A maker of consumer camera drones, which moulds and assembles its own airframes, needs a folding quadcopter for hobby photographers. They carry it in a shoulder bag, open it in the field, film from the air and pack it away again, all without tools. It lifts only its own 4K camera. The picture must stay steady while the aircraft tilts and turns. It must hold its place indoors, without satellites, and notice an obstacle ahead. The battery is changed by hand. It flies in dry weather, from 0 to 40 °C, and lands on grass and gravel.

The maker runs moulding, turning, milling, stamping and circuit assembly. It buys in castings, sintered and metal-injection-moulded parts, extrusions, springs, headed parts, composite tube, motors, optics and cells.

| Target or limit | Value |
|---|---|
| Yearly output | 50,000 |
| Flight on one charge | 30 min at 75 W mean |
| Take-off mass | 650 g at most |
| Full thrust | 4.5 N at each rotor |
| Landing at 3 g | 6 N on one foot |
| Folded, body and arms | 225 x 120 x 100 mm at most |
| Folded, over the blades | 250 x 165 x 100 mm at most |
| Opening and folding an arm | 6 N at most at its end; stays put in flight |
| Camera tilt | 15° up to 90° down |
| Camera levelling | 30° of bank, 20° of heading, at 100°/s |
| Obstacle sensing | 10 m ahead |
| Charging | micro-USB B, 5 V, contacts rated 1.8 A; full in 7 h |
| Recording | microSD card, changed from outside |
| Factory cost | 110 US dollars |

# The design

## What thirty minutes asks of the rotors

Thirty minutes at 75 W is 37.5 Wh. Three 3.7 V, 3,500 mAh pouch cells hold 38.9 Wh and weigh 180 g, so I budget 585 g for the aircraft. Each rotor then hovers at 0.585 x 9.81 / 4 = 1.43 N. Full thrust is 18 N, about three times the weight.

Hover power falls as the disc grows. With 204 mm propellers I expect about 11 W at each shaft and 4 W lost in each motor. That makes 60 W, and leaves 15 W for the electronics. A 150 mm propeller would need about 15 W at the shaft, 91 W in all, and empty the pack in 26 minutes. A much larger one strikes the tail, whose corner is 107 mm from the rear motor's axis.

The motors are direct-drive 1806 outrunners of 1,400 rpm/V, or 0.0068 N m per ampere. Full thrust takes 0.06 N m, so 9 A. Four of them draw 36 A at most, and the electronics 1.4 A, within the 40 A battery connector. Two cells in series could need 54 A for the same power, so I use three.

## Folding long arms past each other

The motors stand 252 mm apart across and 198 mm along. Each arm is 94 mm from hinge to motor, so folded front and rear arms overlap beside the body. At one height, the rear pods would have to lie beside the front arms, some 16 mm further out. The 105 mm over the folded motors would become about 137 mm, past the 120 mm limit.

So the rear motors sit 36 mm lower. This also lets the discs overlap by 6 mm in plan. With upright rear pins the folded rear hub's screw would still reach 50.6 mm above the ground, and the front arm's underside is at 48.6 mm. I lean the rear pins forward by 6°, which drops the folded motor by about 12 mm.

Upright front legs would strike the folded rear arms, so they fold too. At the back, two feet on the belly are enough. The blades pivot, and the rear pair swings side by side. The user stows blades and legs first, then the rear arms, then the front arms.

## A hinge that holds without a lock

A separate lock is one more thing to forget. Instead, each knuckle holds a spring that presses a sliding cam into a fixed one. The spring gives 55 N at rest and 74 N at full lift. On a ramp of slope 0.84, at 4.4 mm radius, that is 0.20 to 0.27 N m before friction. The most a rotor's torque can turn the arm with is 0.06 N m. Each valley lies at least 4° beyond its stop, so the cam still pushes when the arm is home, and takes up the play.

A landing bends a front hinge hardest, with 6 x 102 = 612 N mm. At its threaded end the 4 mm steel pin has a section modulus of 5.9 mm³, so it sees 104 MPa even if the upper shell gives its head no support.

Each leg has a smaller detent: a sprung slider on a 40° ramp. The sole touches outboard of the leg's pin, so landing presses the leg onto its stop.

## Battery on top, boards beneath

The battery drops in from above, between the hinges. A pack pushed in from the tail would need an opening 38 mm wide in a tail of 41 mm, just above the stops of the rear arms. Two side buttons, each with 2 mm of travel, free hooks that catch 1 mm under the tray. Above the cells are 2.7 mm, since a 23.4 mm stack may swell by a tenth.

The motor board lies under the tray, and the flight and gimbal boards lie near the floor. The 2 W video processor faces down onto an extruded aluminium sink, whose fins stand over the belly vents. The card socket opens in the right flank. The charger is inside the battery, so a spare can charge by itself.

A bought laser rangefinder looks out of the nose, and a bought flow camera looks through the belly. The satellite antenna lies under the hood, and the radio antennas in the legs.

## Keeping the picture still

Three brushless motors, rated at 4 mN m each, turn the camera directly. If all of some 40 g hung 5 mm off an axis, holding it would take 2 mN m. The pitch axis also has an idler bearing on the side away from its motor. The unit hangs on four silicone dampers, meant to ring at 45 Hz; the rotors hover near 85 Hz. A catch screw touches nothing in flight and holds the gimbal if a knock frees the dampers.

## Mould nearly everything, harden what rubs

The cost aim rules out composite tube for the arms, since each tube needs a hinge end, a motor seat and joints. A PC-ABS moulding includes the cam bore, motor cup, screw bosses and wire duct. Most walls are 1.2 mm, with 0.6 to 1° of draft. The rear arm leaves its mould along its leaning pin. The upper shell needs two slides for its flank vents; most other parts need none.

Blades and hubs are PA6-GF30 for stiffness. Latches and leg sliders are acetal, because they slide. The cams are 42CrMo4, metal injection moulded and hardened; at 200,000 of each a year, milling their ramps would cost too much. One pair of cams serves all four hinges, and one arm cover fits both front arms. Motor bases and bells are turned aluminium, so that bearing seats and shaft bores are true. Screws, bearings, clips and washers are stock sizes.

## Wires that fold with the arms

Each arm carries three 1.2 mm phase wires and a lamp pair; the front arms add an antenna lead. A duct leads them along the knuckle, and they roll as a loop inside the body. I solder the phase and lamp wires to the motor board, which saves plugs but means that changing an arm takes an iron. Three 1.2 mm bundles run through the gimbal's 3.2 mm yaw shaft and fill 42% of it.

## Building it and opening it again

Arms, gimbal and battery are built separately. The frame takes the lower boards, then the arms, then the motor board. The arm wires are soldered from above before the tray covers them. The gimbal comes up from below, and its dampers are pulled through the open shelf. Upper shell, belly cover and propellers close the job. Screws open the body and the arms again, but the battery is bonded for good with its fuse inside.

## Verdicts

The lighter airframe isn't in the model below yet, and holds up the release unless the buyer accepts a shorter flight. The tests of the automatic landing, the costing and the camera's tilt hold it up in any case.

**Flight time:** missed by calculation. 38.9 Wh at 75 W gives 31 minutes, but to an empty pack, with almost no reserve. At the 633 g estimated below, the rotors take about 60 x (633 / 585)^1.5 = 68 W, or 83 W in all, which empties the pack in 28 minutes. An aircraft that runs empty falls on whoever is below, so the flight board lands it by itself once the pack has stayed under 10.5 V for ten seconds; the pilot can still steer it clear. I expect a tenth of the charge, 3.9 Wh, to be left then. Coming down from 120 m, the greatest height that the flight board allows, takes a minute at 2 m/s, or 1.4 Wh. How much is left at that voltage, in cold and worn packs too, and how much the landing takes have to be tested. The other 35 Wh last 25 minutes. Over thirty minutes they give 70 W, of which the rotors get 55 W, enough for 585 x (55 / 60)^(2/3) = 552 g. So the airframe must lose 81 g, at some cost in strength, and which walls can spare it has to be worked out; if they can't, would the buyer accept a shorter flight? The 75 W is also to be tested.

**Mass:** to be weighed. The budget is 585 g; my estimate piece by piece is 633 g. Both are under 650 g, but with the landing's reserve the budget gives only 28 minutes of flight, and the estimate about 25. The centre of mass also lies about 10 mm ahead of the rotors' middle, so the front motors work harder.

**Thrust:** 4.5 N a rotor is within the motors' peak torque, to be tested. It is for bursts only, because each motor then loses about 20 W. The arms' strength beside the wire notch is to be tested at this load.

**Landing:** 6 N on a leg is to be tested. So is grass and gravel: the level camera hangs only 12.5 mm above flat ground, and less when tilted, so legs and belly feet may have to grow.

**Folded size:** met. Body and arms take about 202 x 105 x 90 mm, of 225 x 120 x 100. Over the blades it is about 226 x 150 x 90 mm, of 250 x 165 x 100, as the rear blades splay outward.

**Folding effort:** 0.27 N m at 94 mm is 2.9 N, or about 4 N with friction on the ramps, of the 6 N allowed. The cam's keys and the shim rub too, so the whole has to be worked out and measured; a softer spring would lower it. The detent exceeds the rotor's torque more than threefold.

**Camera:** the angles are met while the nose is level, with 20° up, 100° down, 35° of roll and 25° of yaw each way, against 15°, 90°, 30° and 20°. Leaning into fast forward flight takes away from the upward tilt, and past 5° of lean less than 15° is left; leaning back past 10° leaves less than 90° down. That stays open: the yoke's stops must allow more, or the buyer be asked whether level flight is enough. The speed and the picture's steadiness are to be tested.

**Obstacle sensing:** the module is rated for 15 m, against 10 m. Its reach in sunlight, and with the beam dipping as the nose leans, isn't shown and is to be tested. Indoor position holding is to be tested.

**Charging:** the port is micro-USB B. At 5 V, 1.8 A and 85% efficiency a charge takes 5.1 hours plus the final taper; to be tested.

**Card:** met, through an opening 17 mm wide and up to 2 mm high in the right flank; the card is 11 x 1 mm.

**Heat:** not shown; how warm cells, motors and video processor get at 40 °C has to be worked out and tested.

**Output:** the tools and processes are chosen for 50,000 a year.

**Cost:** not costed; parts and assembly must be priced against the 110 dollars before release. Moulded arms, shared cams, soldered leads and rotor motors without encoders serve it.

design.py (build123d, millimetres) builds the pieces and their assembly, and ends with product, the parts list, where each made piece names the folder of its shop programs. Its other words: bodies: what moves as one, the first standing still; joins: how the copies of a body hold; joints: a tree, each at 0 in the pose drawn; stops: copies that meet at the end of a range; followers: pushed along until they touch; springs: their two ends; cables: drawn only; order: each copy with the way it comes from, and how far; show: about six seconds of the product at work; yearly: how many are made in a year; spec: the ratings, loads, sizes and flows of such a product; drives: what moves each axis; tools: tool points with their payload; balances: it walks, flies, swims or balances. Part 1 of 4:

FILE: design.py
"""Folding camera quadcopter. +x is the aircraft's left, -y its nose, z up."""

import functools
import math

from build123d import *


SIDES = (1, -1)  # left, right
WALL, THIN = 1.2, 1.0
DRAFT, FLANK_DRAFT = 1.0, 0.6
SEAM_GAP, PRESS = 0.25, 0.02  # at the battery; interference of steel pins in plastics

# Thread-forming screws: (pilot, clearance hole, counterbore, boss)
LARGE, SMALL = (1.6, 2.2, 4.4, 4.2), (1.35, 1.9, 3.7, 3.6)

# Axes
MOTOR_X, MOTOR_Y = 126, 99
HINGE_X, FRONT_HINGE_Y, REAR_HINGE_Y = 33.5, -80, 82
FRONT_SWEEP = math.degrees(math.atan2(-MOTOR_Y - FRONT_HINGE_Y, MOTOR_X - HINGE_X))
REAR_SWEEP = math.degrees(math.atan2(MOTOR_Y - REAR_HINGE_Y, MOTOR_X - HINGE_X))
FRONT_REACH = math.hypot(MOTOR_X - HINGE_X, MOTOR_Y + FRONT_HINGE_Y)
REAR_REACH = math.hypot(MOTOR_X - HINGE_X, MOTOR_Y - REAR_HINGE_Y)
FRONT_FOLD, REAR_FOLD, LEG_FOLD, BLADE_FOLD = 99, 97, 90, 90
REAR_LEAN = 6  # the rear pins lean forward, so that the folded rear motors pass under the front arms
FRONT_RIM_Z, REAR_RIM_Z = 62, 26  # rims of the motor pods
ROTOR_ANGLES = (143, 59, 51, 141)  # front left, front right, rear left, rear right
YAW_Y, PITCH_Y, CAMERA_Z = -85, -97, 22.5

# Body: half plans are (x, y, corner radius)
NOSE_Y, TAIL_Y, CHEST_Y = -104.3, 80, -60
CHEST_X, TAIL_X, NOSE_X = 26, 20.7, 23
BELLY_Z, FLOOR_Z, CHIN_Z, BAY_FRONT_Y = 10, 14, 45, -76.5
NOSE_SEAM_Z, TAIL_SEAM_Z = 56, 24
SHELL_PLAN = [(NOSE_X, NOSE_Y, 2), (CHEST_X, -95, 6), (CHEST_X, CHEST_Y), (TAIL_X, TAIL_Y, 3)]
FRAME_PLAN = [(NOSE_X, NOSE_Y, 2), (CHEST_X, -95, 6), (CHEST_X, -47), (TAIL_X + 0.5, TAIL_Y, 3)]
SEAM_LINE = [(-130, NOSE_SEAM_Z), (-20, NOSE_SEAM_Z, 3), (-13.5, TAIL_SEAM_Z), (130, TAIL_SEAM_Z)]
# The back: y, crease (x, z), edge of the crown (x, z), top of the crown
BACK = [(-108, 26, 68, 17, 73, 75.3), (-76, 26, 72.7, 17, 79.8, 82), (-44, 25.3, 77.8, 17, 83.9, 85.6), (-12, 24.2, 81.2, 16.7, 86.3, 87.7),
        (20, 23, 83, 16.3, 87.6, 88.8), (52, 21.8, 84.2, 15.7, 88.4, 89.5), (84, 20.5, 85.2, 15, 89, 90)]
BROW = [(-107, 62), (-97, 83)]
EYEBROW, EYEBROW_X = [(-108, 70.9), (-66, 73.9)], 19  # a ledge along each edge of the hood, which runs out over the shoulder
TAIL_BEVEL = [(67, 93), (84, 84.5)]
SHOULDER_PLAN = [(20, -95), (42, -90.6, 2), (42, -54.5, 2), (20, -45)]
SHOULDER_Z, SHOULDER_RISE, SKIRT_Z = 68.2, 5, 64.6  # over the hinge; degrees toward the tail; edge of its skirt
FRONT_LUG_PLAN = [(20, -95), (42, -90.6, 2), (42, -73, 7), (29, -61.5, 2), (20, -61.5)]
HIP_PLAN = [(17, 47), (CHEST_X, 53, 3), (CHEST_X, 65), (43, 71, 6), (43, 92.5, 4), (20, 91)]
HIP_Z, HIP_RISE, HIP_BEVEL = 38.5, 3, 1.8
BLADE_REST = [(24.7, -49), (27.8, -46), (27.5, -35.5), (24.1, -32)]
BLADE_REST_Z = (70, 71.5, 74)
FLANK_VENTS, FLANK_VENT_Z = [(-2, 10), (12, 24), (26, 38)], (32.5, 37)
SHELL_SCREWS = [(24.3, -90.4, NOSE_SEAM_Z), (14, 85.5, TAIL_SEAM_Z)]
BELLY_SCREWS = [(20, -31), (18, 69)]
TRAY_SCREWS = [(19, -65), (10, 61)]
LOCATING_RIBS = [(-40, NOSE_SEAM_Z), (6, TAIL_SEAM_Z), (36, TAIL_SEAM_Z)]
FRONT_LUG_RIM, TRAY_LUG_Z = 47.7, 43.3
BULKHEAD_Y, BAY_X, CHIN_OPENING = -61.5, 24.3, (16.6, -96)
FOOT_X, FOOT_Y, PAD = 15, 58, (6, 1.5)
BELLY_VENTS = ([-10.5, -7, -3.5, 0, 3.5, 7, 10.5], [(-24, -3), (0, 21)], 1.6)  # across, along, width

# Nose
WINDOW_X, WINDOW_Z = 22.7, (52, 66.5)
NOSE_OPENING, BEZEL_PLAY = (18, 53.6, 65.3), 0.12
BEZEL_EAR = (19.6, 1.5, 55.6, 63.4)  # reach, depth, lower and upper edge
APERTURES, APERTURE_Z = [(-2.5, 9), (6.5, 3)], 59.25  # receiver and laser: x, diameter
RANGER_Z, RANGER_SCREW = 54.2, (14.5, -99)

# Battery: its edge on the flank is (y, z)
BATTERY_Y = (-59, 51.5)
TUB_Y = (BATTERY_Y[0] + 0.4, BATTERY_Y[1] - 0.7)
BATTERY_EDGE = [(-59.4, 100), (-59, 77.3), (-34, 78.5), (-30.5, 74.2), (-6, 73, 2), (8, 51.3, 3), (51, 51.3, 5), (52, 100)]
TRAY_Z = 50.1
BATTERY_Z, BATTERY_X, BOND_Z = TRAY_Z + WALL, 19, 72
CELL, CELL_Y, CELL_Z = (33, 97, 7.8), -8, 53.9
CELL_TOP, CELL_END = CELL_Z + 3 * CELL[2], CELL_Y + CELL[1] / 2
CELL_PAD, CELL_PADS_Y, THERMISTOR, THERMISTOR_PAD = (33, 12, 1), (-18, 34.5), (-10.4, 15), (4, 4, 2.5)
FUSE, FUSE_Y = (10.1, 3.1, 3.1), 41  # on top of the battery board, clear of the cells
BOARD_RIBS_Y, BOARD_POST = (-34, -5, 38), (15, -30)  # the battery board lies on the tub's ribs, and the lid's posts hold its front down
GUIDE_RIB_X, GUIDE_PLAY, LEAD_IN = 10, 0.15, 0.7  # of the battery in its bay
BAY_PAD, BAY_PAD_AT, BAY_PAD_WELL = (6, 6, 3), (14.8, 46), 2  # behind the hooks, they press the battery's nose down on the tray
BUTTON_Y, BUTTON_D, LIGHTS_Y, LIGHT = -34, 10, (-23, -15, -7, 1), (3.4, 1.4)
GUIDE_Z, BUTTON_SEAT, SWITCH, SWITCH_TRAVEL = 84.4, 84.2, (5, 5, 1.1, 1.5), 0.25
LATCH_Y, LATCH_BUTTON, LATCH_Z, LATCH_TRAVEL = 25, (17, 7), 60.5, 2
KEEL_X, KEEL_W, KEEL_Z, HOOK_X, HOOK_PLAY, LATCH_SPRING_Z = 17, 9, 46.3, 18.3, 0.2, 49.6
LATCH_SPRING = dict(wire=0.4, outer=3.6, active_coils=10, free_length=16, fitted_length=13)
PORT_Y, PORT = 7, (8.6, 3.4)  # opening for micro-USB B
CONTACT_Y, CONTACT_PITCH, CONTACT_BLADES, CONTACT_HOLE = 45.5, 3, 6, 1.9
SOCKET, SOCKET_Z = (21, 7, 8), BATTERY_Z + 0.2

# Boards: (half width, y from, y to, ears), underside, thickness, screws. An ear is (x, y, width)
PORT_EAR, CARD_EAR = (21.6, PORT_Y, 12), (-22.4, 22, 16.6)  # for the charge port; for the microSD socket, whose mouth stands in the right flank
MOTOR_BOARD = ((18, -52, 56.3, (23.9, -48.5, 7), (-23.9, -48.5, 7)), 39.5, 1.6, [(21.1, -48.5), (14.5, 53.3)])
CARD_WAY = 2  # high, over the board
FLIGHT_BOARD = ((18, -27, 50, CARD_EAR), 21, 1.2, [(14.5, -23.5), (14.5, 46.5)])
GIMBAL_BOARD = ((18.5, -59, -29, (23.3, -56, 6), (-23.3, -56, 6)), 21, 1.0, [(20.4, -56), (14.5, -32.5)])
SATELLITE_BOARD = ((16, -90, -64), 68, 1.0, [(12.5, -79)])
BATTERY_BOARD = ((17.5, -40, 49.2, PORT_EAR), 80, 1.0, [(14.6, 46.4)])  # 2.7 above the cells, which may swell by a tenth
LAMP_BOARD = (20, 6.4, 0.8)
BUTTON_PAD = (3, 3, 1)  # foam, squeezed 30%: it takes up the tolerances between button and switch
BUTTON_STEM_Z = BATTERY_BOARD[1] + BATTERY_BOARD[2] + SWITCH[3] + 0.7 * BUTTON_PAD[2]
PROCESSOR, PROCESSOR_Y, GAP_PAD, PAD_GAP = (14, 14, 1.4), 0, 1.25, 1.0
SINK_X, SINK_LENGTH, SINK_BASE, SINK_SCREW_X = 19, 34, 2, 16
SINK_FINS, SINK_PITCH, SINK_FIN = 8, 3.2, (1.2, 4.6)
SINK_Z = FLIGHT_BOARD[1] - PROCESSOR[2] - PAD_GAP - SINK_BASE
FLOW_Y, FLOW_Z, FLOW_SIZE, FLOW_H = 36, BELLY_Z + WALL + 0.1, 10, 5.5
PATCH, PATCH_Y = (18, 18, 4), -77

# Where the leads end on the boards: (x, y) of upright JST SH sockets and of wire pads.
# The sockets of the gimbal's motors and of both cameras face down, over windows in the frame's floor
SOCKET_HEIGHT, CAMERA_SOCKET_HEIGHT = 2.9, 0.8
PHASE_X, PHASE_PITCH, BRIDGE_Y, LAMP_FEED_Y, MOTOR_LINK = 16, 9, (-30.5, 27), ((-15, -12.8), (11.4, 9.2)), (0, 52.6)
FLIGHT_SOCKETS = {"motor": (0, 41), "satellite": (-5, -23), "range": (5, -23), "gimbal": (11, 11), "camera": (0, -18.5), "flow": (0, 46.5)}
ANTENNA_SOCKET, COAX_HEIGHT = (14.5, -7), 2.5  # U.FL
GIMBAL_SOCKETS = {"yaw": (-12, -55.3), "roll": (0, -55.3), "pitch": (12, -55.3), "link": (11, -43.3)}
SATELLITE_SOCKET, LAMP_PADS = (0, -68), (-7, 1.2)
PACK_PAD_Y, CELL_PADS_X, PACK_PADS_X, PACK_HOLE = 45.5, (-4.3, -10), (4.3, 10), 2.2  # plus, minus
BALANCE_PADS = ((0, 44.3), (0, 46.7))

# Hinge cartridge, heights from the knuckle's lower face
KNUCKLE_D, KNUCKLE_H, KNUCKLE_ROOF = 14.4, 14.8, 1.5
FRONT_KNUCKLE_Z, REAR_KNUCKLE_MID = 48.5, 24.4
CAM_D, CAM_BORE, CAM_SLOPE, CAM_VALLEY, CAM_DEPTH = 9, 9.2, 0.84, 0.8, 1.5
CAM_PRESET = 4  # each valley lies this many degrees beyond its stop, so that the ramp presses the arm home
CAM_SPAN = FRONT_FOLD + 2 * CAM_PRESET
CAM_KEY, CAM_FOOT, CAM_NOSE_R, CAM_TOP = (2, 5.5), (5.8, 1.2), 0.7, 4.8  # key width and reach; foot across flats and depth
CAM_NOSE_Z = CAM_VALLEY + CAM_NOSE_R * math.hypot(1, CAM_SLOPE) + CAM_SLOPE * (CAM_D / 2 - 0.1) * math.sin(math.radians(CAM_PRESET))
CAM_LIFT = CAM_VALLEY + CAM_DEPTH + CAM_NOSE_R - CAM_NOSE_Z
LUG_GAP, HINGE_PIN_D, HINGE_HEAD, SHIM = 0.3, 4, (7, 1.2), (9, 4.3, 0.8)
HINGE_SPRING = dict(wire=1.2, outer=8.4, active_coils=3, free_length=11.5, fitted_length=KNUCKLE_H - KNUCKLE_ROOF - CAM_TOP)
HINGE_SOCKET = (2.05, 1.3)  # across flats, deep: a 2 mm hexagon key (ISO 2936) holds the pin while its screw is turned
STOP_D, HINGE_WASHER = 2.6, (6, 2.7, 0.5)

# Arms: (at the hinge, at the motor)
POD_D, POD_DEPTH, POD_FLOOR = 25, 3, 1.5
FRONT_SEAM_Z, FRONT_HALF, FRONT_TOP_HALF, FRONT_TOP_Z, FRONT_KEEL_Z, FRONT_POD_Z = 53, (6.8, 6.2), (5.5, 4.8), (63.1, 61.8), 48.6, 47.2
REAR_SEAM_Z, REAR_HALF, REAR_KEEL_HALF, REAR_KEEL_Z, REAR_TOP_Z, REAR_POD_Z = 29.8, (6.7, 6.2), (5.1, 4.8), (18, 19), 32, 15.5
COVER_START, COVER_SCREWS, WIRE_NOTCH = 7.8, (20, 66), (8, 14)  # along the arm
DUCT_MOUTH, DUCT_LANE, DUCT_HALF, DUCT_Z = 4.5, 8.2, 0.8, (59.6, 22.2)  # leads the wires from the notch along the knuckle; front roof, rear floor
LAMP_SPAN, LAMP_Z = (30, 59), (47.6, 52)
FRONT_SCREW_Z, REAR_SCREW_Z = FRONT_KEEL_Z + 2.8, 22  # where the covers meet their bosses
MOUNT_SCREW, MOUNT_Z, MOUNT_TOP = (-3, 7.3), FRONT_POD_Z - WALL, FRONT_POD_Z + 1.6
LEG_AT, LEG_TWIST, LEG_EYE, LEG_LUG, LEG_PIN = (5.2, 4), 6, 2.8, 4, (2, 16)
LEG_PIN_Z, LEG_EYE_BORE, LEG_BORE = MOUNT_Z - LEG_EYE, LEG_PIN[0] + 0.1, LEG_PIN[0] - PRESS
# A sprung slider in each leg presses on a ramp of the mount's eye: 150 N mm, 3.5 N at the foot, to fold it
LEG_CAM_R, LEG_RAMP, LEG_PLAY, DETENT, DETENT_LIFT = 6.5, 40, 0.2, (3.2, 3.8, 4.4), 1  # the slider: thick, wide, long behind its round nose
LEG_PRESET = 0.6  # the notch's valley lies this far beyond the upright leg, so that the slider stays on the ramp
LEG_SPRING = dict(wire=0.6, outer=3.2, active_coils=10, free_length=11.8, fitted_length=9.5)
DETENT_Z = DETENT_LIFT - LEG_CAM_R - DETENT[0] / 2
LEG_SPRING_Z = DETENT_Z - DETENT[2] - LEG_SPRING["fitted_length"]
LEG_LEAD = (-4.7, -4.6)  # where the antenna's lead comes down beside the eye

# Rotor motor 1806, heights from the pod's rim
BELL_D, BELL_TOP, RING_BORE, RING_Z = 24, 13, 22.4, (0.5, 12.4)
BASE_D, BASE_TUBE, BASE_TOP, BASE_SHOULDER = 17, 9, 8.5, (10.4, 2.5)
MOTOR_SCREW_R, MOTOR_SCREW_ANGLES, MOTOR_WASHER = 6.5, (60, 180, 300), (5, 2.2, 0.3)  # 0.08 N m: 13 MPa under each washer
ROTOR_BEARING, BEARING_Z = (3, 7, 3), (-POD_DEPTH, BASE_TOP - 3)  # 683
SHAFT_Z, CLIP_GROOVE = (-4.9, 12.6), (2.3, 0.65)  # groove for DIN 6799 2.3
THRUST_WASHER = (4.2, 3.05, 0.3)  # takes the lift from the clip to the inner ring alone
CLIP_Z = BEARING_Z[0] - THRUST_WASHER[2]
BELL_UNDER, BELL_EDGE, SPIGOT, BELL_VENTS = 10.3, 0.3, (4, 21), (6, 8.4, 4)
BELL_NOSE, BELL_BOSS, SPIGOT_THREAD, BEARING_LAND = (4.2, 6.4), (6, 2), 5.5, 6.2
SHAFT_D, BEARING_SEAT = ROTOR_BEARING[0], ROTOR_BEARING[1] + 0.02  # the shaft, ground js5, is a push fit in its bearings, which are bonded in their seats
BELL_SEAT, SHAFT_BORE = RING_BORE - 0.04, SHAFT_D - 0.02  # the ring is bonded on, with room for the bell to grow when hot; the shaft is pressed in
STATOR_D, STATOR_H, SLOTS, POLES = 18, 6, 12, 14

# Propeller: sections are x from the pivot, leading edge (y, z), trailing edge (y, z), thickness
HUB_D, HUB_SEAT, HUB_SLOT, HUB_TOP, PIVOT_R, BLADE_PIN = 16, 18.8, 2.8, 24, 6, (2, 12)
ROOT_T, ROOT_HALF = 2.6, 2.8
EDGE_LAND = (0.9, 0.3)  # of the trailing edge and at the tip of the round nose: at the neck, along the blade
BLADE_WALL, BLADE_TAIL = 0.9, 0.7  # the section thins to the least wall that fills, and then runs out in a short wedge
AEROFOIL = [(0, 0, 0.7), (1 / 6, 2 / 3, 1.45), (1 / 2, 2, 1.1), (1, 0.2, 0)]  # poles of each face, in shares of chord, camber and the thickness beyond that wall
BLADE = [(1.6, 1.9, 0, -1.9, 0, 2.2), (4.5, 2.6, 0.1, -2.6, -0.2, 2.2), (8, 5, 0.5, -5.2, -0.6, 2), (13, 6.9, 1.7, -9.4, -3, 1.9), (19, 7.7, 2.3, -14, -5, 1.8),
         (25, 8, 2.5, -15.7, -5.5, 1.7), (34, 8.1, 2.6, -14.3, -4.5, 1.6), (46, 7.8, 2.6, -12.2, -3.2, 1.5), (58, 7.2, 2.5, -10.1, -2, 1.4),
         (70, 6.4, 2.4, -8.1, -1, 1.3), (80, 5.5, 2.2, -6.5, -0.2, 1.2), (89, 4.5, 2, -5.2, 0.3, 1.1), (96, 3.6, 1.8, -4.2, 0.7, 1)]
TIP_ROUND = 3

# Gimbal
GIMBAL_MOTOR, BASE_HOLES, ROTOR_HOLES, LINK = (14, 7), 4.2, 3.6, 1.5
YAW_Z, ROLL_Y, PITCH_X = 43.5, -79.7, 10  # faces of the three rotors
PLATE_X, PLATE_Z = 15.2, YAW_Z + GIMBAL_MOTOR[1]
DAMPERS, DAMPER_H, DAMPER_NECK, DAMPER_BORE = [(12, -88.5), (12, -69)], 7, 3.4, 2.3
SHELF_Z = PLATE_Z + LINK + DAMPER_H
DAMPER_TAIL = 3.5  # by which it is pulled up through the shelf
CATCH_Y, CATCH_HOLE, CATCH_Z, CATCH_WASHER = -76.5, 6.8, SHELF_Z + WALL + 1.5, (8, 2.7, 0.8)  # touches nothing until a knock frees the dampers
PITCH_STOPS, PITCH_LUG = (-25, 105), (7.4, 2.2, 3)  # the lug: radius, diameter, length
YOKE_R, YOKE_X, YOKE_BACK, YOKE_TAIL_Z = 10, (12, 18.5, 21.5), 18.5, (-5.3, 9.6)  # about the pitch axis
YOKE_SCREW = (15, 1.5)
IDLER_BEARING, IDLER_X = (4, 9, 4), -12.5  # 684
CAMERA, CAMERA_X, CAMERA_SPLIT, CAMERA_SCREW = (21, 20, 3), 11.5, -8, (-6.6, 6.3)  # long, high, corner
LENS_D, SENSOR_Y, SENSOR = 8, 5, (13, 14, 1)  # M8 lens


def outline(points, inset=0.0):
    """A face through corners (x, y) or (x, y, radius), set in all round."""
    spots = [Vector(p[0], p[1]) for p in points]
    turn = math.copysign(1, sum(a.cross(b).Z for a, b in zip(spots, spots[1:] + spots[:1])))
    corners = []
    for k, spot in enumerate(spots):
        u, v = (spot - spots[k - 1]).normalized(), (spots[(k + 1) % len(spots)] - spot).normalized()
        m, n = Vector(-u.Y, u.X) * turn, Vector(-v.Y, v.X) * turn
        radius = max(points[k][2] - math.copysign(1, u.cross(v).Z * turn) * inset, 0.5) if len(points[k]) > 2 else 0
        corners.append((spot + (m + n) * (inset / (1 + m.dot(n))), radius))
    with BuildSketch() as sketch:
        Polygon(*[(c.X, c.Y) for c, _ in corners[::int(turn)]], align=None)
        for corner, radius in corners:
            if radius:
                fillet(sketch.vertices().sort_by_distance(corner)[0], radius)
    return sketch.face()


def both(half):
    """A whole outline from its half on +x."""
    return [*half, *[(-p[0], *p[1:]) for p in reversed(half)]]


def rect(x0, x1, y0, y1, r=0):
    return [(x, y, r) if r else (x, y) for x, y in ((x0, y0), (x1, y0), (x1, y1), (x0, y1))]


def prism(face, z0, z1, taper=0.0, at=None):
    """A face extruded from z0 to z1; it narrows that way by the draft angle, and has its true size at z0, or at the height given."""
    solid = Solid.extrude(face.moved(Pos(0, 0, z0)), (0, 0, z1 - z0))
    if taper:
        sides = [f for f in solid.faces() if abs(f.normal_at().Z) < 0.5]
        solid = solid.draft(sides, Plane.XY.offset(z0 if at is None else at), math.copysign(1, z1 - z0) * taper)
    return solid


def block(x0, x1, y0, y1, z0, z1, taper=0.0, r=0, at=None):
    return prism(outline(rect(x0, x1, y0, y1, r)), z0, z1, taper, at)


def post(x, y, z0, z1, d, taper=0.0):
    """A round post or hole, d across at z0, narrowing toward z1."""
    foot, height = Plane((x, y, z0), x_dir=(0.6, 0.8, 0), z_dir=(0, 0, z1 - z0)), abs(z1 - z0)
    if taper:
        return Solid.make_cone(d / 2, d / 2 - height * math.tan(math.radians(taper)), height, foot)
    return Solid.make_cylinder(d / 2, height, foot)


def across(face, x0=-60, x1=60, taper=0.0):
    """A (y, z) outline extruded along x."""
    return prism(face, x0, x1, taper).moved(Plane.YZ.location)


def along(face, y0, y1, taper=0.0):
    """An (x, z) outline extruded along y."""
    return prism(face, -y0, -y1, taper).moved(Plane.XZ.location)


def post_x(y, z, x0, x1, d, taper=0.0):
    return post(y, z, x0, x1, d, taper).moved(Plane.YZ.location)


def post_y(x, z, y0, y1, d, taper=0.0):
    return post(x, z, -y0, -y1, d, taper).moved(Plane.XZ.location)


def turned(points):
    """An (r, z) outline revolved about z."""
    return Solid.revolve(outline(points).moved(Plane.XZ.location), 360, Axis.Z)


def pair(*solids):
    return [*solids, *[s.mirror(Plane.YZ) for s in solids]]


def paired(spots):
    return [(s * p[0], *p[1:]) for p in spots for s in SIDES]


def cut(*tools):
    add(tools, mode=Mode.SUBTRACT)


def between(ends, share):
    return ends[0] + (ends[1] - ends[0]) * share


def flank(y):
    """Half width of the body."""
    return between((CHEST_X, TAIL_X), (y - CHEST_Y) / (TAIL_Y - CHEST_Y))


def polar(r, angle):
    return r * math.cos(math.radians(angle)), r * math.sin(math.radians(angle))


def pilot(x, y, mouth, end, screw):
    """The drafted hole for a thread-forming screw, with its lead-in."""
    return [post(x, y, mouth, end, screw[0] + 0.08, DRAFT), post(x, y, mouth, mouth + math.copysign(0.3, end - mouth), screw[0] + 0.68, 45)]


def screw_boss(x, y, root, top, screw, depth):
    add(post(x, y, top, root, screw[3], -DRAFT))
    cut(*pilot(x, y, top, top - math.copysign(depth, top - root), screw))


def screw_well(x, y, skin, top, screw, draft=DRAFT):
    """A hollow pillar from the outer skin, in which a screw's head lies one wall short of the top."""
    way = math.copysign(1, top - skin)
    add(post(x, y, top, skin + way * 0.5, screw[2] + 2 * THIN, -draft))
    cut(post(x, y, top - way * WALL, skin - way, screw[2], -draft), post(x, y, skin, top + way, screw[1]))


def arm_place(side, front):
    """An arm's own frame: x from the hinge to the motor, z from the floor."""
    y, sweep = (FRONT_HINGE_Y, FRONT_SWEEP) if front else (REAR_HINGE_Y, REAR_SWEEP)
    return Pos(side * HINGE_X, y, 0) * Rot(0, 0, 90 - side * (90 - sweep))


def hinge_place(side, front):
    """The middle of a knuckle's lower face, z along its pin."""
    if front:
        return arm_place(side, front) * Pos(0, 0, FRONT_KNUCKLE_Z)
    return Pos(side * HINGE_X, REAR_HINGE_Y, REAR_KNUCKLE_MID) * Rot(REAR_LEAN, 0, 0) * Pos(0, 0, -KNUCKLE_H / 2) * Rot(0, 0, 90 - side * (90 - REAR_SWEEP))


def fold_way(side, front):
    return side if front else -side


def cam_place(side, front):
    return hinge_place(side, front) * Rot(0, 0, fold_way(side, front) * (CAM_SPAN / 2 - CAM_PRESET))


def motor_place(side, front):
    return arm_place(side, front) * (Pos(FRONT_REACH, 0, FRONT_RIM_Z) if front else Pos(REAR_REACH, 0, REAR_RIM_Z))


def leg_seat(side):
    """The leg's pin in its arm's frame."""
    return Pos(FRONT_REACH + LEG_AT[0], side * LEG_AT[1], LEG_PIN_Z) * Rot(0, 0, side * LEG_TWIST)


def stop_spots(front):
    """Where the left arm's widest edge meets its two stop posts, open and folded."""
    half, reach, z, fold = (FRONT_HALF, FRONT_REACH, FRONT_SEAM_Z, FRONT_FOLD) if front else (REAR_HALF, REAR_REACH, REAR_SEAM_Z, REAR_FOLD)
    way, hinge, spots = fold_way(1, front), hinge_place(1, front), []
    for angle, x, edge in ((0, 8.5, -way), (fold, 15.5 if front else 21, way)):
        swung = hinge * Rot(0, 0, way * angle) * hinge.inverse() * arm_place(1, front)
        spots.append((swung * Pos(x, edge * (between(half, x / reach) + STOP_D / 2), z)).position)
    return spots


# ---------------------------------------------------------------- body

def back_section(y, crease_x, crease_z, crown_x, crown_z, top, inset):
    slope = (crown_z - crease_z) / (crown_x - crease_x)
    edge = (crown_x - 0.2 * inset, crown_z - 1.04 * inset)
    eave = (31, crease_z + (31 - crease_x) * slope - inset * math.hypot(1, slope))
    with BuildSketch() as section:
        with BuildLine():
            Polyline(edge, eave, (eave[0], 5), (-eave[0], 5), (-eave[0], eave[1]), (-edge[0], edge[1]))
            ThreePointArc((-edge[0], edge[1]), (0, top - inset), edge)
        make_face()
        fillet(section.vertices().group_by(Axis.Y)[-1], 5 - inset)
    return section.face().outer_wire().moved(Plane.XZ.offset(-y).location)


def eyebrow():
    """Its top falls a little outward."""
    ends = [outline([(EYEBROW_X, 60), (30, 60), (30, z - 0.8), (EYEBROW_X, z + 0.6)]).outer_wire().moved(Plane.XZ.offset(-y - 0.5).location) for y, z in EYEBROW]
    return Solid.make_loft(ends, True)


@functools.cache
def upper_hull(inset=0.0):
    """Hood, back, flanks and tail as one solid."""
    with BuildPart() as hull:
        add(prism(outline(both(SHELL_PLAN), inset), 18 - inset, 95, FLANK_DRAFT, at=NOSE_SEAM_Z))
        back = Solid.make_loft([back_section(*row, inset) for row in BACK])
        add(back if inset else back.fuse(*pair(eyebrow())), mode=Mode.INTERSECT)
        add(across(outline([(BROW[0][0], 0), *BROW, (-90, 96), *TAIL_BEVEL, (TAIL_BEVEL[1][0], 0)], inset)), mode=Mode.INTERSECT)
    return hull.part


@functools.cache
def shoulders(inset=0.0):
    crest = [(47, -30), (47, -8.6), (39.5, -0.8, 3), (29, 0.6, 8), (23.5, 4.4)]
    with BuildPart() as solid:
        add(prism(outline(both(SHOULDER_PLAN), inset), 50 - inset, 80, FLANK_DRAFT, at=NOSE_SEAM_Z))
        add(Pos(0, FRONT_HINGE_Y, SHOULDER_Z) * Rot(SHOULDER_RISE, 0, 0) * along(outline(both(crest), inset), -30, 50), mode=Mode.INTERSECT)
    return solid.part


@functools.cache
def hips(inset=0.0):
    with BuildPart() as solid:
        add(prism(outline(both(HIP_PLAN), inset), 19 - inset, 50, DRAFT, at=TAIL_SEAM_Z))
        split(bisect_by=Plane(Pos(0, REAR_HINGE_Y, HIP_Z - inset) * Rot(HIP_RISE, 0, 0)), keep=Keep.BOTTOM)
        chamfer(solid.faces().sort_by(Axis.Z)[-1].edges(), HIP_BEVEL - 0.6 * inset)
    return solid.part


@functools.cache
def lower_hull(inset=0.0):
    """Chin, lower flanks and the two lower rear hinge lugs as one solid."""
    side_view = [(-106.6, 64), (-102.8, CHIN_Z, 2), (BAY_FRONT_Y - 0.5, CHIN_Z), (BAY_FRONT_Y, FLOOR_Z), (100, FLOOR_Z), (100, 64)]
    with BuildPart() as hull:
        add(prism(outline(both(FRAME_PLAN), inset), 58 + inset, 10, FLANK_DRAFT, at=NOSE_SEAM_Z))
        add(across(outline(side_view, inset)), mode=Mode.INTERSECT)
        add(prism(outline(both(HIP_PLAN), inset), 26 + inset, FLOOR_Z + inset, DRAFT, at=TAIL_SEAM_Z))
    return hull.part


def front_lugs(inset=0.0):
    return prism(outline(both(FRONT_LUG_PLAN), inset), 57 + inset, CHIN_Z + inset, DRAFT, at=NOSE_SEAM_Z)


def above_seam():
    return across(outline([*SEAM_LINE, (130, 130), (-130, 130)]), -90, 90)


def battery_room(inset=0.0):
    return across(outline(BATTERY_EDGE, inset), -90, 90)


def arm_sweep(front, z0, z1):
    """The room through which a left arm swings, in plan."""
    if front:
        return prism(outline([(27, -87.6), (33.5, -87.6), (50, -90.6), (50, -46.5), (CHEST_X + 0.15, -46.5), (CHEST_X + 0.15, -51), (27, -51)]), z0, z1)
    return prism(outline([(26.4, 60), (55, 60), (55, 93.3), (33.5, 89.6), (26.4, 89.6)]), z0, z1)


def wire_window(z0, z1, taper):
    """The gap in the flank behind a front knuckle."""
    return block(23, 28, -88.5, -66.5, z0, z1, taper)


def nose_opening():
    return along(outline(rect(-NOSE_OPENING[0], NOSE_OPENING[0], *NOSE_OPENING[1:])), -110, -101.5)


def flank_vents(reach=30):
    return [across(outline(rect(y0, y1, *FLANK_VENT_Z, 1)), reach, flank(y1) - 2) for y0, y1 in FLANK_VENTS]


def under_skirt(front):
    """What an arm's swing takes from the upper shell."""
    if front:
        return arm_sweep(True, 40, 80) & (Pos(0, FRONT_HINGE_Y, SKIRT_Z) * Rot(SHOULDER_RISE, 0, 0) * block(0, 60, -30, 50, 0, -30))
    return arm_sweep(False, 10, 45) & (hinge_place(1, False) * block(-40, 40, -40, 40, KNUCKLE_H + 1, -10))


def rear_buttress(less=0.0):
    """The plan of the thick wall on which a left rear arm opens."""
    stop = stop_spots(False)[0]
    return [(18, 89.6 + less), (33.5, 89.7 + less), (stop.X + 2, stop.Y - 0.5 + less), (stop.X + 2, 93), (18, 93)]


def card_roof():
    """The notch in the upper shell over the microSD card, level with the socket's top."""
    _, y, width = CARD_EAR
    return block(-26, -20.5, y - width / 2 + 1, y + width / 2 - 1, FLIGHT_BOARD[1], FLIGHT_BOARD[1] + FLIGHT_BOARD[2] + CARD_WAY, DRAFT)


def make_upper_shell():
    with BuildPart() as shell:
        add(shoulders())
        cut(shoulders(WALL), *pair(under_skirt(True)))
        add([upper_hull(), hips(), block(-CHEST_X - 0.05, CHEST_X + 0.05, -100, -40, NOSE_SEAM_Z, 80, -FLANK_DRAFT) & shoulders(WALL / 2)])
        cut(upper_hull(WALL), hips(WALL))
        add(above_seam(), mode=Mode.INTERSECT)
        cut(battery_room(), nose_opening(), card_roof(), *pair(under_skirt(False), wire_window(50, 64, DRAFT)))
        # rests for the folded blades, and the vents of the motor board
        low, mid, high = BLADE_REST_Z
        faded = [(min(x, flank(y) - 0.3), y) if x > CHEST_X else (x - 0.1, y) for x, y in BLADE_REST]
        add(pair(Solid.make_loft([outline(plan).outer_wire().moved(Pos(0, 0, z)) for plan, z in ((BLADE_REST, low), (BLADE_REST, mid), (faded, high))], True)))
        cut(*pair(*flank_vents()))
        # stops of the rear arms
        opened, folded = stop_spots(False)
        add(pair(post(opened.X, opened.Y, opened.Z - 3, HIP_Z - 1.6, STOP_D - 0.1, -DRAFT) & block(0, 60, 80, opened.Y + 0.3, 0, 60),
                 block(CHEST_X - 0.8, folded.X + STOP_D / 2, folded.Y - STOP_D / 2, folded.Y + STOP_D / 2, TAIL_SEAM_Z, folded.Z + 4, FLANK_DRAFT, 1.1, folded.Z)))
        knee = Solid.make_loft([outline(rear_buttress(less)).outer_wire().moved(Pos(0, 0, z)) for less, z in ((0.1, TAIL_SEAM_Z + 0.3), (0, opened.Z + 0.2), (-1.2, REAR_TOP_Z + 1), (-1.3, HIP_Z))], True)
        ribs = [block(x - 0.6, x + 0.6, 74, 91, REAR_TOP_Z - 1, HIP_Z + 1, -DRAFT) - under_skirt(False) for x in (37.2, 40.2)]
        add(pair(*[solid & hips(WALL / 2) for solid in (knee, *ribs)]))
        # sockets for the heads of the hinge pins
        for front, room in ((True, shoulders(WALL / 2)), (False, hips(WALL / 2))):
            head = hinge_place(1, front) * Pos(0, 0, KNUCKLE_H + SHIM[2])
            socket = (head * post(0, 0, 0.1, 7, HINGE_HEAD[0] + 2.2, -REAR_LEAN - 1)) & room
            add(pair(socket))
            cut(*pair(head * post(0, 0, -1, HINGE_HEAD[1] + 0.1, HINGE_HEAD[0] + 0.2)))
        for (x, y, z), room in zip(SHELL_SCREWS, (shoulders(WALL / 2), hips(WALL / 2))):
            add(pair(post(x, y, z, z + 25, LARGE[3], -DRAFT) & room))
            cut(*pair(*pilot(x, y, z, z + 6, LARGE)))
    return shell.part


def gimbal_bay():
    """The opening in chin and floor, through which the gimbal hangs."""
    half = [(CHIN_OPENING[0], CHIN_OPENING[1], 2), (CHIN_OPENING[0], -84), (BAY_X, -80), (BAY_X, BULKHEAD_Y)]
    return prism(outline(both(half)), 5, TRAY_Z + 1, FLANK_DRAFT, at=FLOOR_Z)


def floor_windows():
    """For the heat sink's fins, and for a finger at the plugs of camera, gimbal motors and flow camera."""
    camera, motors, flow = FLIGHT_SOCKETS["camera"][1], GIMBAL_SOCKETS["roll"][1], FLIGHT_SOCKETS["flow"][1]
    plans = [(13.2, PROCESSOR_Y - SINK_LENGTH / 2 - 1, PROCESSOR_Y + SINK_LENGTH / 2 + 1), (8, camera - 9, PROCESSOR_Y), (17.4, motors - 4.5, motors + 9), (8, flow - 3.6, flow + 9)]
    return [block(-half, half, y0, y1, FLOOR_Z - 2, FLOOR_Z + 2, r=1) for half, y0, y1 in plans]


def flow_seat(grown=0.0):
    half = FLOW_SIZE / 2 + 0.1 + grown
    return block(-half, half, FLOW_Y - half, FLOW_Y + half, FLOOR_Z - 2, FLOW_Z + FLOW_H + grown)


def chin_notch():
    return along(outline(both([(17.5, CHIN_Z - 1), (15, CHIN_Z + 2.5)])), -108, -101.7)


def card_slot():
    """The notch in the frame that the flight board's ear fills, as the floor of the microSD card's way."""
    _, y, width = CARD_EAR
    return block(-30, -20.5, y - width / 2 - 0.2, y + width / 2 + 0.2, FLIGHT_BOARD[1] - 0.1, 30)


def cam_foot(play=0.0):
    """The keyed foot of a fixed cam, or its seat."""
    z = -LUG_GAP - CAM_FOOT[1]
    return post(0, 0, z, 0, CAM_D + play) & block(-8, 8, -(CAM_FOOT[0] + play) / 2, (CAM_FOOT[0] + play) / 2, z - 1, 1)


HINGE_SCREW_Z = -LUG_GAP - CAM_FOOT[1] - WALL


def make_main_frame():
    inside = FLOOR_Z + WALL
    with BuildPart() as frame:
        add(front_lugs())
        cut(front_lugs(WALL), *pair(arm_sweep(True, FRONT_LUG_RIM, 60)))
        add(lower_hull())
        cut(lower_hull(WALL), above_seam())
        cut(nose_opening(), *pair(arm_sweep(False, inside, 30), wire_window(60, FRONT_LUG_RIM, DRAFT)))
        # bulkhead behind the gimbal, with a notch for the leads
        bulkhead = [(BULKHEAD_Y - 1, FLOOR_Z + 0.5), (BULKHEAD_Y + WALL, FLOOR_Z + 0.5), (BULKHEAD_Y + WALL - 0.4, TRAY_Z), (BULKHEAD_Y - 0.6, TRAY_Z)]
        add(across(outline(bulkhead), -25.2, 25.2))
        cut(gimbal_bay(), *floor_windows())
        cut(block(-7, 7, BULKHEAD_Y - 3, BULKHEAD_Y + 3, TRAY_Z + 1, TRAY_Z - 12, 3))
        # notch in the chin for the lens guard
        add(block(-17.5, 17.5, -102.6, -100.4, CHIN_Z + 0.5, CHIN_Z + 3.7))
        cut(chin_notch())
        # hinge seats and stops
        for front, skin in ((True, CHIN_Z), (False, FLOOR_Z)):
            seat = cam_place(1, front)
            pad = seat * post(0, 0, -LUG_GAP, -5, KNUCKLE_D - 1.4, -REAR_LEAN - 1)
            add(pair(pad & block(0, 60, -100, 100, skin + 0.5, 70)))
            cut(*pair(seat * cam_foot(0.1), seat * post(0, 0, 0, -5, HINGE_PIN_D + 0.1), seat * post(0, 0, HINGE_SCREW_Z, -5, HINGE_WASHER[0] + 0.4)))
        for spot in stop_spots(True):
            grown = 2 * (spot.Z - CHIN_Z - 0.6) * math.tan(math.radians(DRAFT))
            add(pair(post(spot.X, spot.Y, CHIN_Z + 0.6, NOSE_SEAM_Z - 0.3, STOP_D + grown, DRAFT)))
        # a thick wall behind the front stop
        stop = stop_spots(True)[0]
        buttress = [(24.5, -94), (stop.X + 1, -90.4), (stop.X + 1, stop.Y + 0.8), (33.5, -88.6), (24.5, -89.6)]
        add(pair(prism(outline(buttress), NOSE_SEAM_Z - 0.3, CHIN_Z + 0.6, -FLANK_DRAFT) & front_lugs(WALL / 2)))
        # the lower half of the rear stop, which takes its share once the upper half has given a tenth
        stop, low, high = stop_spots(False)[0], inside - 0.5, TAIL_SEAM_Z - 0.1
        sections = []
        for z in (low, high):
            y = stop.Y - STOP_D / 2 + 0.1 - (REAR_HALF[0] - REAR_KEEL_HALF[0]) * (REAR_SEAM_Z - z) / (REAR_SEAM_Z - REAR_KEEL_Z[0])
            sections.append(outline([(stop.X - 1.4, y - 0.2), (stop.X + 1.4, y + 0.35), (stop.X + 1.4, 92), (stop.X - 6.5, 92), (stop.X - 6.5, y + 1.6)]).outer_wire().moved(Pos(0, 0, z)))
        add(pair(Solid.make_loft(sections, True) & lower_hull(WALL / 2)))
        # ribs that locate the upper shell
        for y, seam in LOCATING_RIBS:
            x = flank(y) - WALL + (NOSE_SEAM_Z - seam) * math.tan(math.radians(FLANK_DRAFT)) - 0.15
            rib = [(x - 2.2, inside - 0.5), (x + 0.4, inside - 0.5), (x + 0.9, seam - 0.5), (x, seam - 0.5), (x - 0.1, seam + 2), (x - 0.6, seam + 2.6), (x - 1.4, seam + 2.6)]
            add(pair(along(outline(rib), y - 2, y + 2) & block(0, 40, y - 0.5, y + 0.5, inside - 1, seam + 3, FLANK_DRAFT, at=seam + 3)))
        cut(card_slot())
        # bosses
        for (x, y, z), skin in zip(paired(SHELL_SCREWS), (CHIN_Z, CHIN_Z, FLOOR_Z, FLOOR_Z)):
            screw_well(x, y, skin, z, LARGE)
        for x, y in paired(BELLY_SCREWS):
            add(post(x, y, inside - 0.5, FLOOR_Z + 6.6, LARGE[3] + 0.2, DRAFT))
            cut(*pilot(x, y, FLOOR_Z, FLOOR_Z + 5.6, LARGE))
        for x, y in paired(TRAY_SCREWS[:1]):
            add(block(x - 1, x + 1, y, BULKHEAD_Y + 0.3, TRAY_LUG_Z, TRAY_Z - 0.5, FLANK_DRAFT))
            screw_boss(x, y, TRAY_LUG_Z, TRAY_Z, LARGE, 5.6)
        for x, y in paired(TRAY_SCREWS[1:]):
            screw_boss(x, y, inside - 0.5, TAIL_SEAM_Z, LARGE, 7)
        for _, z, _, screws in (FLIGHT_BOARD, GIMBAL_BOARD, MOTOR_BOARD):
            for x, y in paired(screws):
                screw_boss(x, y, inside - 0.5, z, SMALL, 5.6)
        x, y = MOTOR_BOARD[3][0]
        add(pair(block(x + 1.2, CHEST_X - 0.9, y - 0.5, y + 0.5, inside - 0.5, MOTOR_BOARD[1] - 1, FLANK_DRAFT, at=MOTOR_BOARD[1])))
        # socket of the flow camera, with two ledges over it
        add(flow_seat(THIN) & block(-10, 10, 0, 60, inside - 0.5, 30))
        cut(flow_seat(), block(-4, 4, FLOW_Y - FLOW_SIZE / 2 - 0.1, FLOW_Y + FLOW_SIZE / 2 + 0.1, FLOOR_Z, FLIGHT_BOARD[1]))
        for x, y in paired([(SINK_SCREW_X, PROCESSOR_Y)]):
            add(post(x, y, inside - 0.5, SINK_Z, 4.6, DRAFT))
            cut(post(x, y, FLOOR_Z - 1, SINK_Z + 1, LARGE[1] + 0.1, DRAFT))
        for x, y in paired([RANGER_SCREW]):
            screw_boss(x, y, CHIN_Z + 0.5, RANGER_Z, SMALL, 6)
    return frame.part


def belly(inset=0.0):
    """The belly cover's outer body: the frame's foot, with a bevel all round."""
    drop = (NOSE_SEAM_Z - FLOOR_Z) * math.tan(math.radians(FLANK_DRAFT))
    plan = [(CHEST_X - drop, BAY_FRONT_Y, 3), (CHEST_X - drop, -47), (flank(50) + 0.5 - drop, 50.4), (CHEST_X - 0.2, 53.1, 3), (CHEST_X - 0.2, 65.1), (42.8, 71.1, 6), (42.8, 92.3, 4), (20, 90.8)]
    with BuildPart() as solid:
        knee = BELLY_Z + 1.7 + 0.3 * inset
        add(prism(outline(both(plan), inset), knee, FLOOR_Z + inset))
        add(prism(outline(both(plan), inset), knee, BELLY_Z + inset, 35))
    return solid.part


def belly_foot(x, y, inset=0.0):
    return prism(outline(rect(x - 4.5, x + 4.5, y - 5.5, y + 5.5, 3), inset), BELLY_Z + 0.5 + 2 * inset, PAD[1] + inset, 7, at=BELLY_Z)


def make_belly_cover():
    inside = BELLY_Z + WALL
    with BuildPart() as cover:
        add(belly())
        cut(belly(WALL), block(-23, 23, BAY_FRONT_Y - 5, BAY_FRONT_Y + 9, BELLY_Z - 1, FLOOR_Z + 1, DRAFT, 3))
        for x, y in paired([(FOOT_X, FOOT_Y)]):
            add(belly_foot(x, y))
            cut(belly_foot(x, y, WALL))
        for x, y in paired(BELLY_SCREWS):
            screw_well(x, y, BELLY_Z, FLOOR_Z, LARGE)
        places, spans, width = BELLY_VENTS
        cut(*[block(x - width / 2, x + width / 2, y0, y1, BELLY_Z - 1, inside + 1, r=0.6) for x in places for y0, y1 in spans])
        cut(post(0, FLOW_Y, BELLY_Z - 1, inside + 1, 6))  # window of the flow camera
    return cover.part


def tray_cup(x, y, inset=0.0):
    top = TRAY_Z + (0.5 if not inset else 3)
    return post(x, y, TAIL_SEAM_Z + inset, top, LARGE[2] + 2 * WALL - 2 * inset, -DRAFT)


def damper_hole(x, y, mouth, way):
    return [post(x, y, mouth - way, mouth + 3 * way, DAMPER_NECK), post(x, y, mouth, mouth + 0.4 * way, DAMPER_NECK + 0.8, 45)]


def tray_shelf(z0, z1, inset=0.0):
    return prism(outline(both([(16, -92.5, 3), (16, BATTERY_Y[0] - 0.9)]), inset), z0, z1)


def pad_well(x, y, grown=0.0):
    half = BAY_PAD[0] / 2 + 0.2 + grown
    return block(x - half, x + half, y - half, y + half, BATTERY_Z - BAY_PAD_WELL - grown, BATTERY_Z + (-0.5 if grown else 1))


def guide_rib(end, way):
    """An upright rib on an end wall, parallel to the tub's end, with a lead-in on top."""
    face, lean = end + way * GUIDE_PLAY, way * math.tan(math.radians(FLANK_DRAFT))
    side_view = [(face - lean * (BOND_Z - TRAY_Z - 0.5), TRAY_Z + 0.5), (face - lean * 5, BOND_Z - 5), (face + way * 1.5, BOND_Z), (face + way * 1.5, TRAY_Z + 0.5)]
    return across(outline(side_view)) & block(GUIDE_RIB_X - 0.5, GUIDE_RIB_X + 0.5, end - 3, end + 3, TRAY_Z, BOND_Z + 1, FLANK_DRAFT, at=BOND_Z)

def make_battery_tray():
    """The battery bay's floor and end walls, with the shelf that carries gimbal and satellite board."""
    front, rear = BATTERY_Y[0] - 0.4, BATTERY_Y[1] + 0.5
    with BuildPart() as tray:
        add(prism(outline(both([(22, front - WALL), (22, -42), (20.2, rear + WALL), (15, 66, 3)])), TRAY_Z, BATTERY_Z))
        for x, y in paired(TRAY_SCREWS[:1]):
            add(block(x - 2.7, x + 2.7, y - 2.8, front - 0.5, TRAY_Z, BATTERY_Z, r=1))
        # end walls, shaped to the hood and the tail
        for y0, y1, half, shoulder, top in ((front - WALL, front, 22, 73, 79), (rear, rear + WALL, 19.6, 81, 85)):
            wall = block(-half, half, y0 - 0.2 * (y0 < 0), y1 + 0.2 * (y0 > 0), BATTERY_Z, top + 1, 0.5)
            add(wall & along(outline(both([(30, TRAY_Z), (30, shoulder - 6), (half, shoulder), (14, top)])), y0 - 2, y1 + 2))
        add(tray_shelf(SHELF_Z, SHELF_Z + WALL))
        for side in SIDES:
            gusset = across(outline([(front - 0.6, SHELF_Z + 0.5), (front - 0.6, SHELF_Z + 7), (front - 3, SHELF_Z + 7), (front - 26, SHELF_Z + 1.5), (front - 26, SHELF_Z + 0.5)]))
            add(gusset & block(side * 6.4, side * 7.6, front - 30, front + 1, SHELF_Z, SHELF_Z + 8, FLANK_DRAFT))
            add(block(side * (HOOK_X + 0.3), side * (HOOK_X + 1.8), LATCH_Y - 48, rear + WALL, TRAY_Z + 0.5, TRAY_Z - 5, 0.5, at=TRAY_Z - 5))
            add(block(side * 16.2, side * (16.2 + THIN), front - WALL, LATCH_Y - KEEL_W / 2 - 1, TRAY_Z + 0.5, TRAY_Z - 4, 0.5, at=TRAY_Z - 4))
            add(block(side * 10.6, side * (10.6 + THIN), LATCH_Y + KEEL_W / 2 + 1, TRAY_SCREWS[1][1] - 2.8, TRAY_Z + 0.5, TRAY_Z - 4, 0.5, at=TRAY_Z - 4))
        # guides of the battery, and wells for its two pads
        rail = [(BATTERY_X - 0.05, BATTERY_Z - 0.5), (BATTERY_X - 0.03, BATTERY_Z + 2), (BATTERY_X + 0.45, BATTERY_Z + 3), (BATTERY_X + 1.05, BATTERY_Z + 3), (BATTERY_X + 1.1, BATTERY_Z - 0.5)]
        add(pair(along(outline(rail), -54, -12), along(outline(rail), 39, 49), guide_rib(TUB_Y[0], -1), guide_rib(TUB_Y[1], 1)))
        add(pair(pad_well(*BAY_PAD_AT, THIN)))
        cut(*pair(pad_well(*BAY_PAD_AT)))
        # fences that keep the loops of the front arms' wires off the gimbal
        add(pair(block(15, 16, DAMPERS[0][1] + 3.7, DAMPERS[1][1] - 3.7, SHELF_Z, PLATE_Z + 2 * LINK, FLANK_DRAFT)))
        for x, y in paired(TRAY_SCREWS[1:]):
            add(tray_cup(x, y))
            cut(tray_cup(x, y, WALL))
        cut(*[post(x, y, 20, BATTERY_Z + 1, LARGE[1]) for x, y in paired(TRAY_SCREWS)])
        cut(*[hole for x, y in paired(DAMPERS) for hole in damper_hole(x, y, SHELF_Z, 1)], post(0, CATCH_Y, SHELF_Z - 1, SHELF_Z + 3, CATCH_HOLE))
        cut(block(-4.5, 4.5, SATELLITE_SOCKET[1] - 2.5, SATELLITE_SOCKET[1] + 2.5, SHELF_Z - 1, SHELF_Z + 3, r=1))
        for x, y in paired(SATELLITE_BOARD[3]):
            screw_boss(x, y, SHELF_Z + 0.5, SATELLITE_BOARD[1], SMALL, 6)
        # windows for the battery's keel, whose hooks catch under the floor, for the contacts and for cooling air
        half = KEEL_W / 2 + 0.3
        window = both([(half, TRAY_Z - 1), (half, BATTERY_Z - LEAD_IN), (half + LEAD_IN + 0.1, BATTERY_Z + 0.1)])
        cut(Pos(0, LATCH_Y, 0) * across(outline(window), -KEEL_X - 0.3, KEEL_X + 0.3))
        cut(block(-10, 10, CONTACT_Y - 3.6, CONTACT_Y + 3.6, TRAY_Z - 1, BATTERY_Z + 1, r=1))
        cut(*[block(-12, 12, y, y + 3, TRAY_Z - 1, BATTERY_Z + 1, r=1.2) for y in range(-40, 11, 10)])
    return tray.part


def ear_window():
    """Through it the mould forms the face of an ear; the nose window covers it."""
    reach, depth, low, high = BEZEL_EAR
    return block(NOSE_OPENING[0] - 0.1, reach + 0.1, -3, depth, low - 0.1, high + 0.1)


def make_nose_bezel():
    """Built on the nose's front face, y = 0. Two ears behind the wall trap it between frame and upper shell."""
    reach, depth, low, high = BEZEL_EAR
    with BuildPart() as bezel:
        add(along(outline(rect(-WINDOW_X, WINDOW_X, *WINDOW_Z, 2)), -BEZEL_PLAY, -2, 10))
        cut(along(outline(rect(-WINDOW_X, WINDOW_X, *WINDOW_Z, 2), 1.3), -1.25, -3))
        spigot = rect(-NOSE_OPENING[0], NOSE_OPENING[0], *NOSE_OPENING[1:])
        add(along(outline(spigot, 0.1), -0.5, 1.4))
        cut(along(outline(spigot, 0.1 + WALL), -BEZEL_PLAY, 2))
        add(pair(block(NOSE_OPENING[0] - 0.1 - WALL, reach, 1, depth + THIN, low, high)))
        cut(*pair(ear_window()), *[post_y(x, APERTURE_Z, -3, 3, d + 0.3) for x, d in APERTURES])
    return bezel.part


def make_nose_window():
    with BuildPart() as window:
        add(along(outline(rect(-WINDOW_X, WINDOW_X, *WINDOW_Z, 2), 1.4), -1.25, -2.3))
        cut(*[post_y(x, APERTURE_Z, -3, 3, d + 0.3) for x, d in APERTURES])
    return window.part


def make_heat_sink():
    """An extruded profile, fins down."""
    with BuildPart() as sink:
        with BuildSketch(Plane.XZ):
            Rectangle(2 * SINK_X, SINK_BASE, align=(Align.CENTER, Align.MIN))
            with GridLocations(SINK_PITCH, 0, SINK_FINS, 1):
                Rectangle(*SINK_FIN, align=(Align.CENTER, Align.MAX))
        extrude(amount=SINK_LENGTH / 2, both=True)
        with Locations(*paired([(SINK_SCREW_X, 0, SINK_BASE)])):
            Hole(1)  # M2
    return sink.part


# ---------------------------------------------------------------- battery

LATCH_FOOT_X, LATCH_PLATE_X, LATCH_LINK_Z = 0.6 + LATCH_SPRING["fitted_length"], flank(LATCH_Y + 10) - WALL - 0.15, BATTERY_Z + 0.2
LATCH_REST_X, LATCH_REST_Z = LATCH_PLATE_X + 0.2, LATCH_Z - 4.3


def battery_box(z0, z1, inset=0.0, taper=FLANK_DRAFT):
    """Tub and the lid's inner skirt, which are bonded rim to rim."""
    return prism(outline(rect(-BATTERY_X, BATTERY_X, *TUB_Y, 2), inset), z0, z1, taper, at=BOND_Z)


def latch_window(reach=30):
    return across(outline(rect(LATCH_Y - LATCH_BUTTON[0] / 2, LATCH_Y + LATCH_BUTTON[0] / 2, LATCH_Z - LATCH_BUTTON[1] / 2, LATCH_Z + LATCH_BUTTON[1] / 2, 1.5), -0.6), reach, 20.4)


def port_window(reach=30):
    z = BATTERY_BOARD[1] - 1.4
    return across(outline(rect(PORT_Y - PORT[0] / 2, PORT_Y + PORT[0] / 2, z - PORT[1] / 2, z + PORT[1] / 2, 1)), reach, 21.2)


def make_battery_lid():
    board_top = BATTERY_BOARD[1] + BATTERY_BOARD[2]
    with BuildPart() as lid:
        add(upper_hull())
        cut(upper_hull(WALL))
        add(battery_room(SEAM_GAP), mode=Mode.INTERSECT)
        skirt = battery_box(BOND_Z, 95, taper=-FLANK_DRAFT) - battery_box(BOND_Z - 1, 96, 1.1)
        skirt -= block(15, 21, PORT_Y - PORT_EAR[2] / 2 - 0.5, PORT_Y + PORT_EAR[2] / 2 + 0.5, BOND_Z - 1, board_top + 1, DRAFT)
        add(skirt & upper_hull(WALL / 2))
        # ribs that locate the lid on the tub, and back its flanks where the fingers squeeze
        outer = [(BATTERY_X + 0.9, BATTERY_Z + 1), (30, BATTERY_Z + 1), (30, 95), (BATTERY_X - 0.5, 95), (BATTERY_X - 0.5, BOND_Z), (BATTERY_X + 0.1, BOND_Z), (BATTERY_X + 0.3, BATTERY_Z + 3)]
        for y in (LATCH_Y - 10.9, LATCH_Y + 10.9):
            add(pair(along(outline(outer), y - 2, y + 2) & block(0, 40, y - 0.5, y + 0.5, 96, BATTERY_Z, FLANK_DRAFT, at=BATTERY_Z + 1) & upper_hull(WALL / 2)))
        # the flanks taper, so each latch rests on a land at its middle, square to its spring
        add(pair(block(LATCH_REST_X, 30, LATCH_Y - 2, LATCH_Y + 2, 95, BATTERY_Z + 0.6, FLANK_DRAFT, at=LATCH_REST_Z) & upper_hull(WALL / 2)))
        add(pair(post(*BOARD_POST, board_top + 0.05, 90, 2, -DRAFT) & upper_hull(WALL / 2)))
        add(post(0, BUTTON_Y, BUTTON_SEAT, 90, BUTTON_D + 3) & upper_hull(WALL / 2))
        cut(post(0, BUTTON_Y, 80, 92, BUTTON_D + 0.4), port_window(), *pair(latch_window()))
        cut(*[block(-LIGHT[0] / 2, LIGHT[0] / 2, y - LIGHT[1] / 2, y + LIGHT[1] / 2, 82, 92) for y in LIGHTS_Y])
    return lid.part


def keel(inset=0.0):
    reach = KEEL_X + 5 * bool(inset)
    solid = block(-reach, reach, LATCH_Y - KEEL_W / 2 + inset, LATCH_Y + KEEL_W / 2 - inset, BATTERY_Z + 0.5 + 2 * inset, KEEL_Z + inset, DRAFT, at=BATTERY_Z)
    return solid if inset else solid.chamfer(LEAD_IN, None, solid.edges().filter_by(Axis.X).group_by(Axis.Z)[0])


def socket_pocket(grown=0.0):
    """Open below. Its roof takes the push of the blades; the glue on its walls only the pull."""
    (length, width, height), play = SOCKET, 0.05 + grown
    return block(-length / 2 - play, length / 2 + play, CONTACT_Y - width / 2 - play, CONTACT_Y + width / 2 + play, BATTERY_Z - 1, SOCKET_Z + height + grown, FLANK_DRAFT, at=SOCKET_Z + height)


def latch_notches():
    """For a latch's stem, and wider above for its plate."""
    return [block(17, 21, LATCH_Y - half, LATCH_Y + half, BOND_Z + 1, z, FLANK_DRAFT, at=z) for half, z in ((3.7, BATTERY_Z + THIN), (10.3, LATCH_Z - 5.4))]
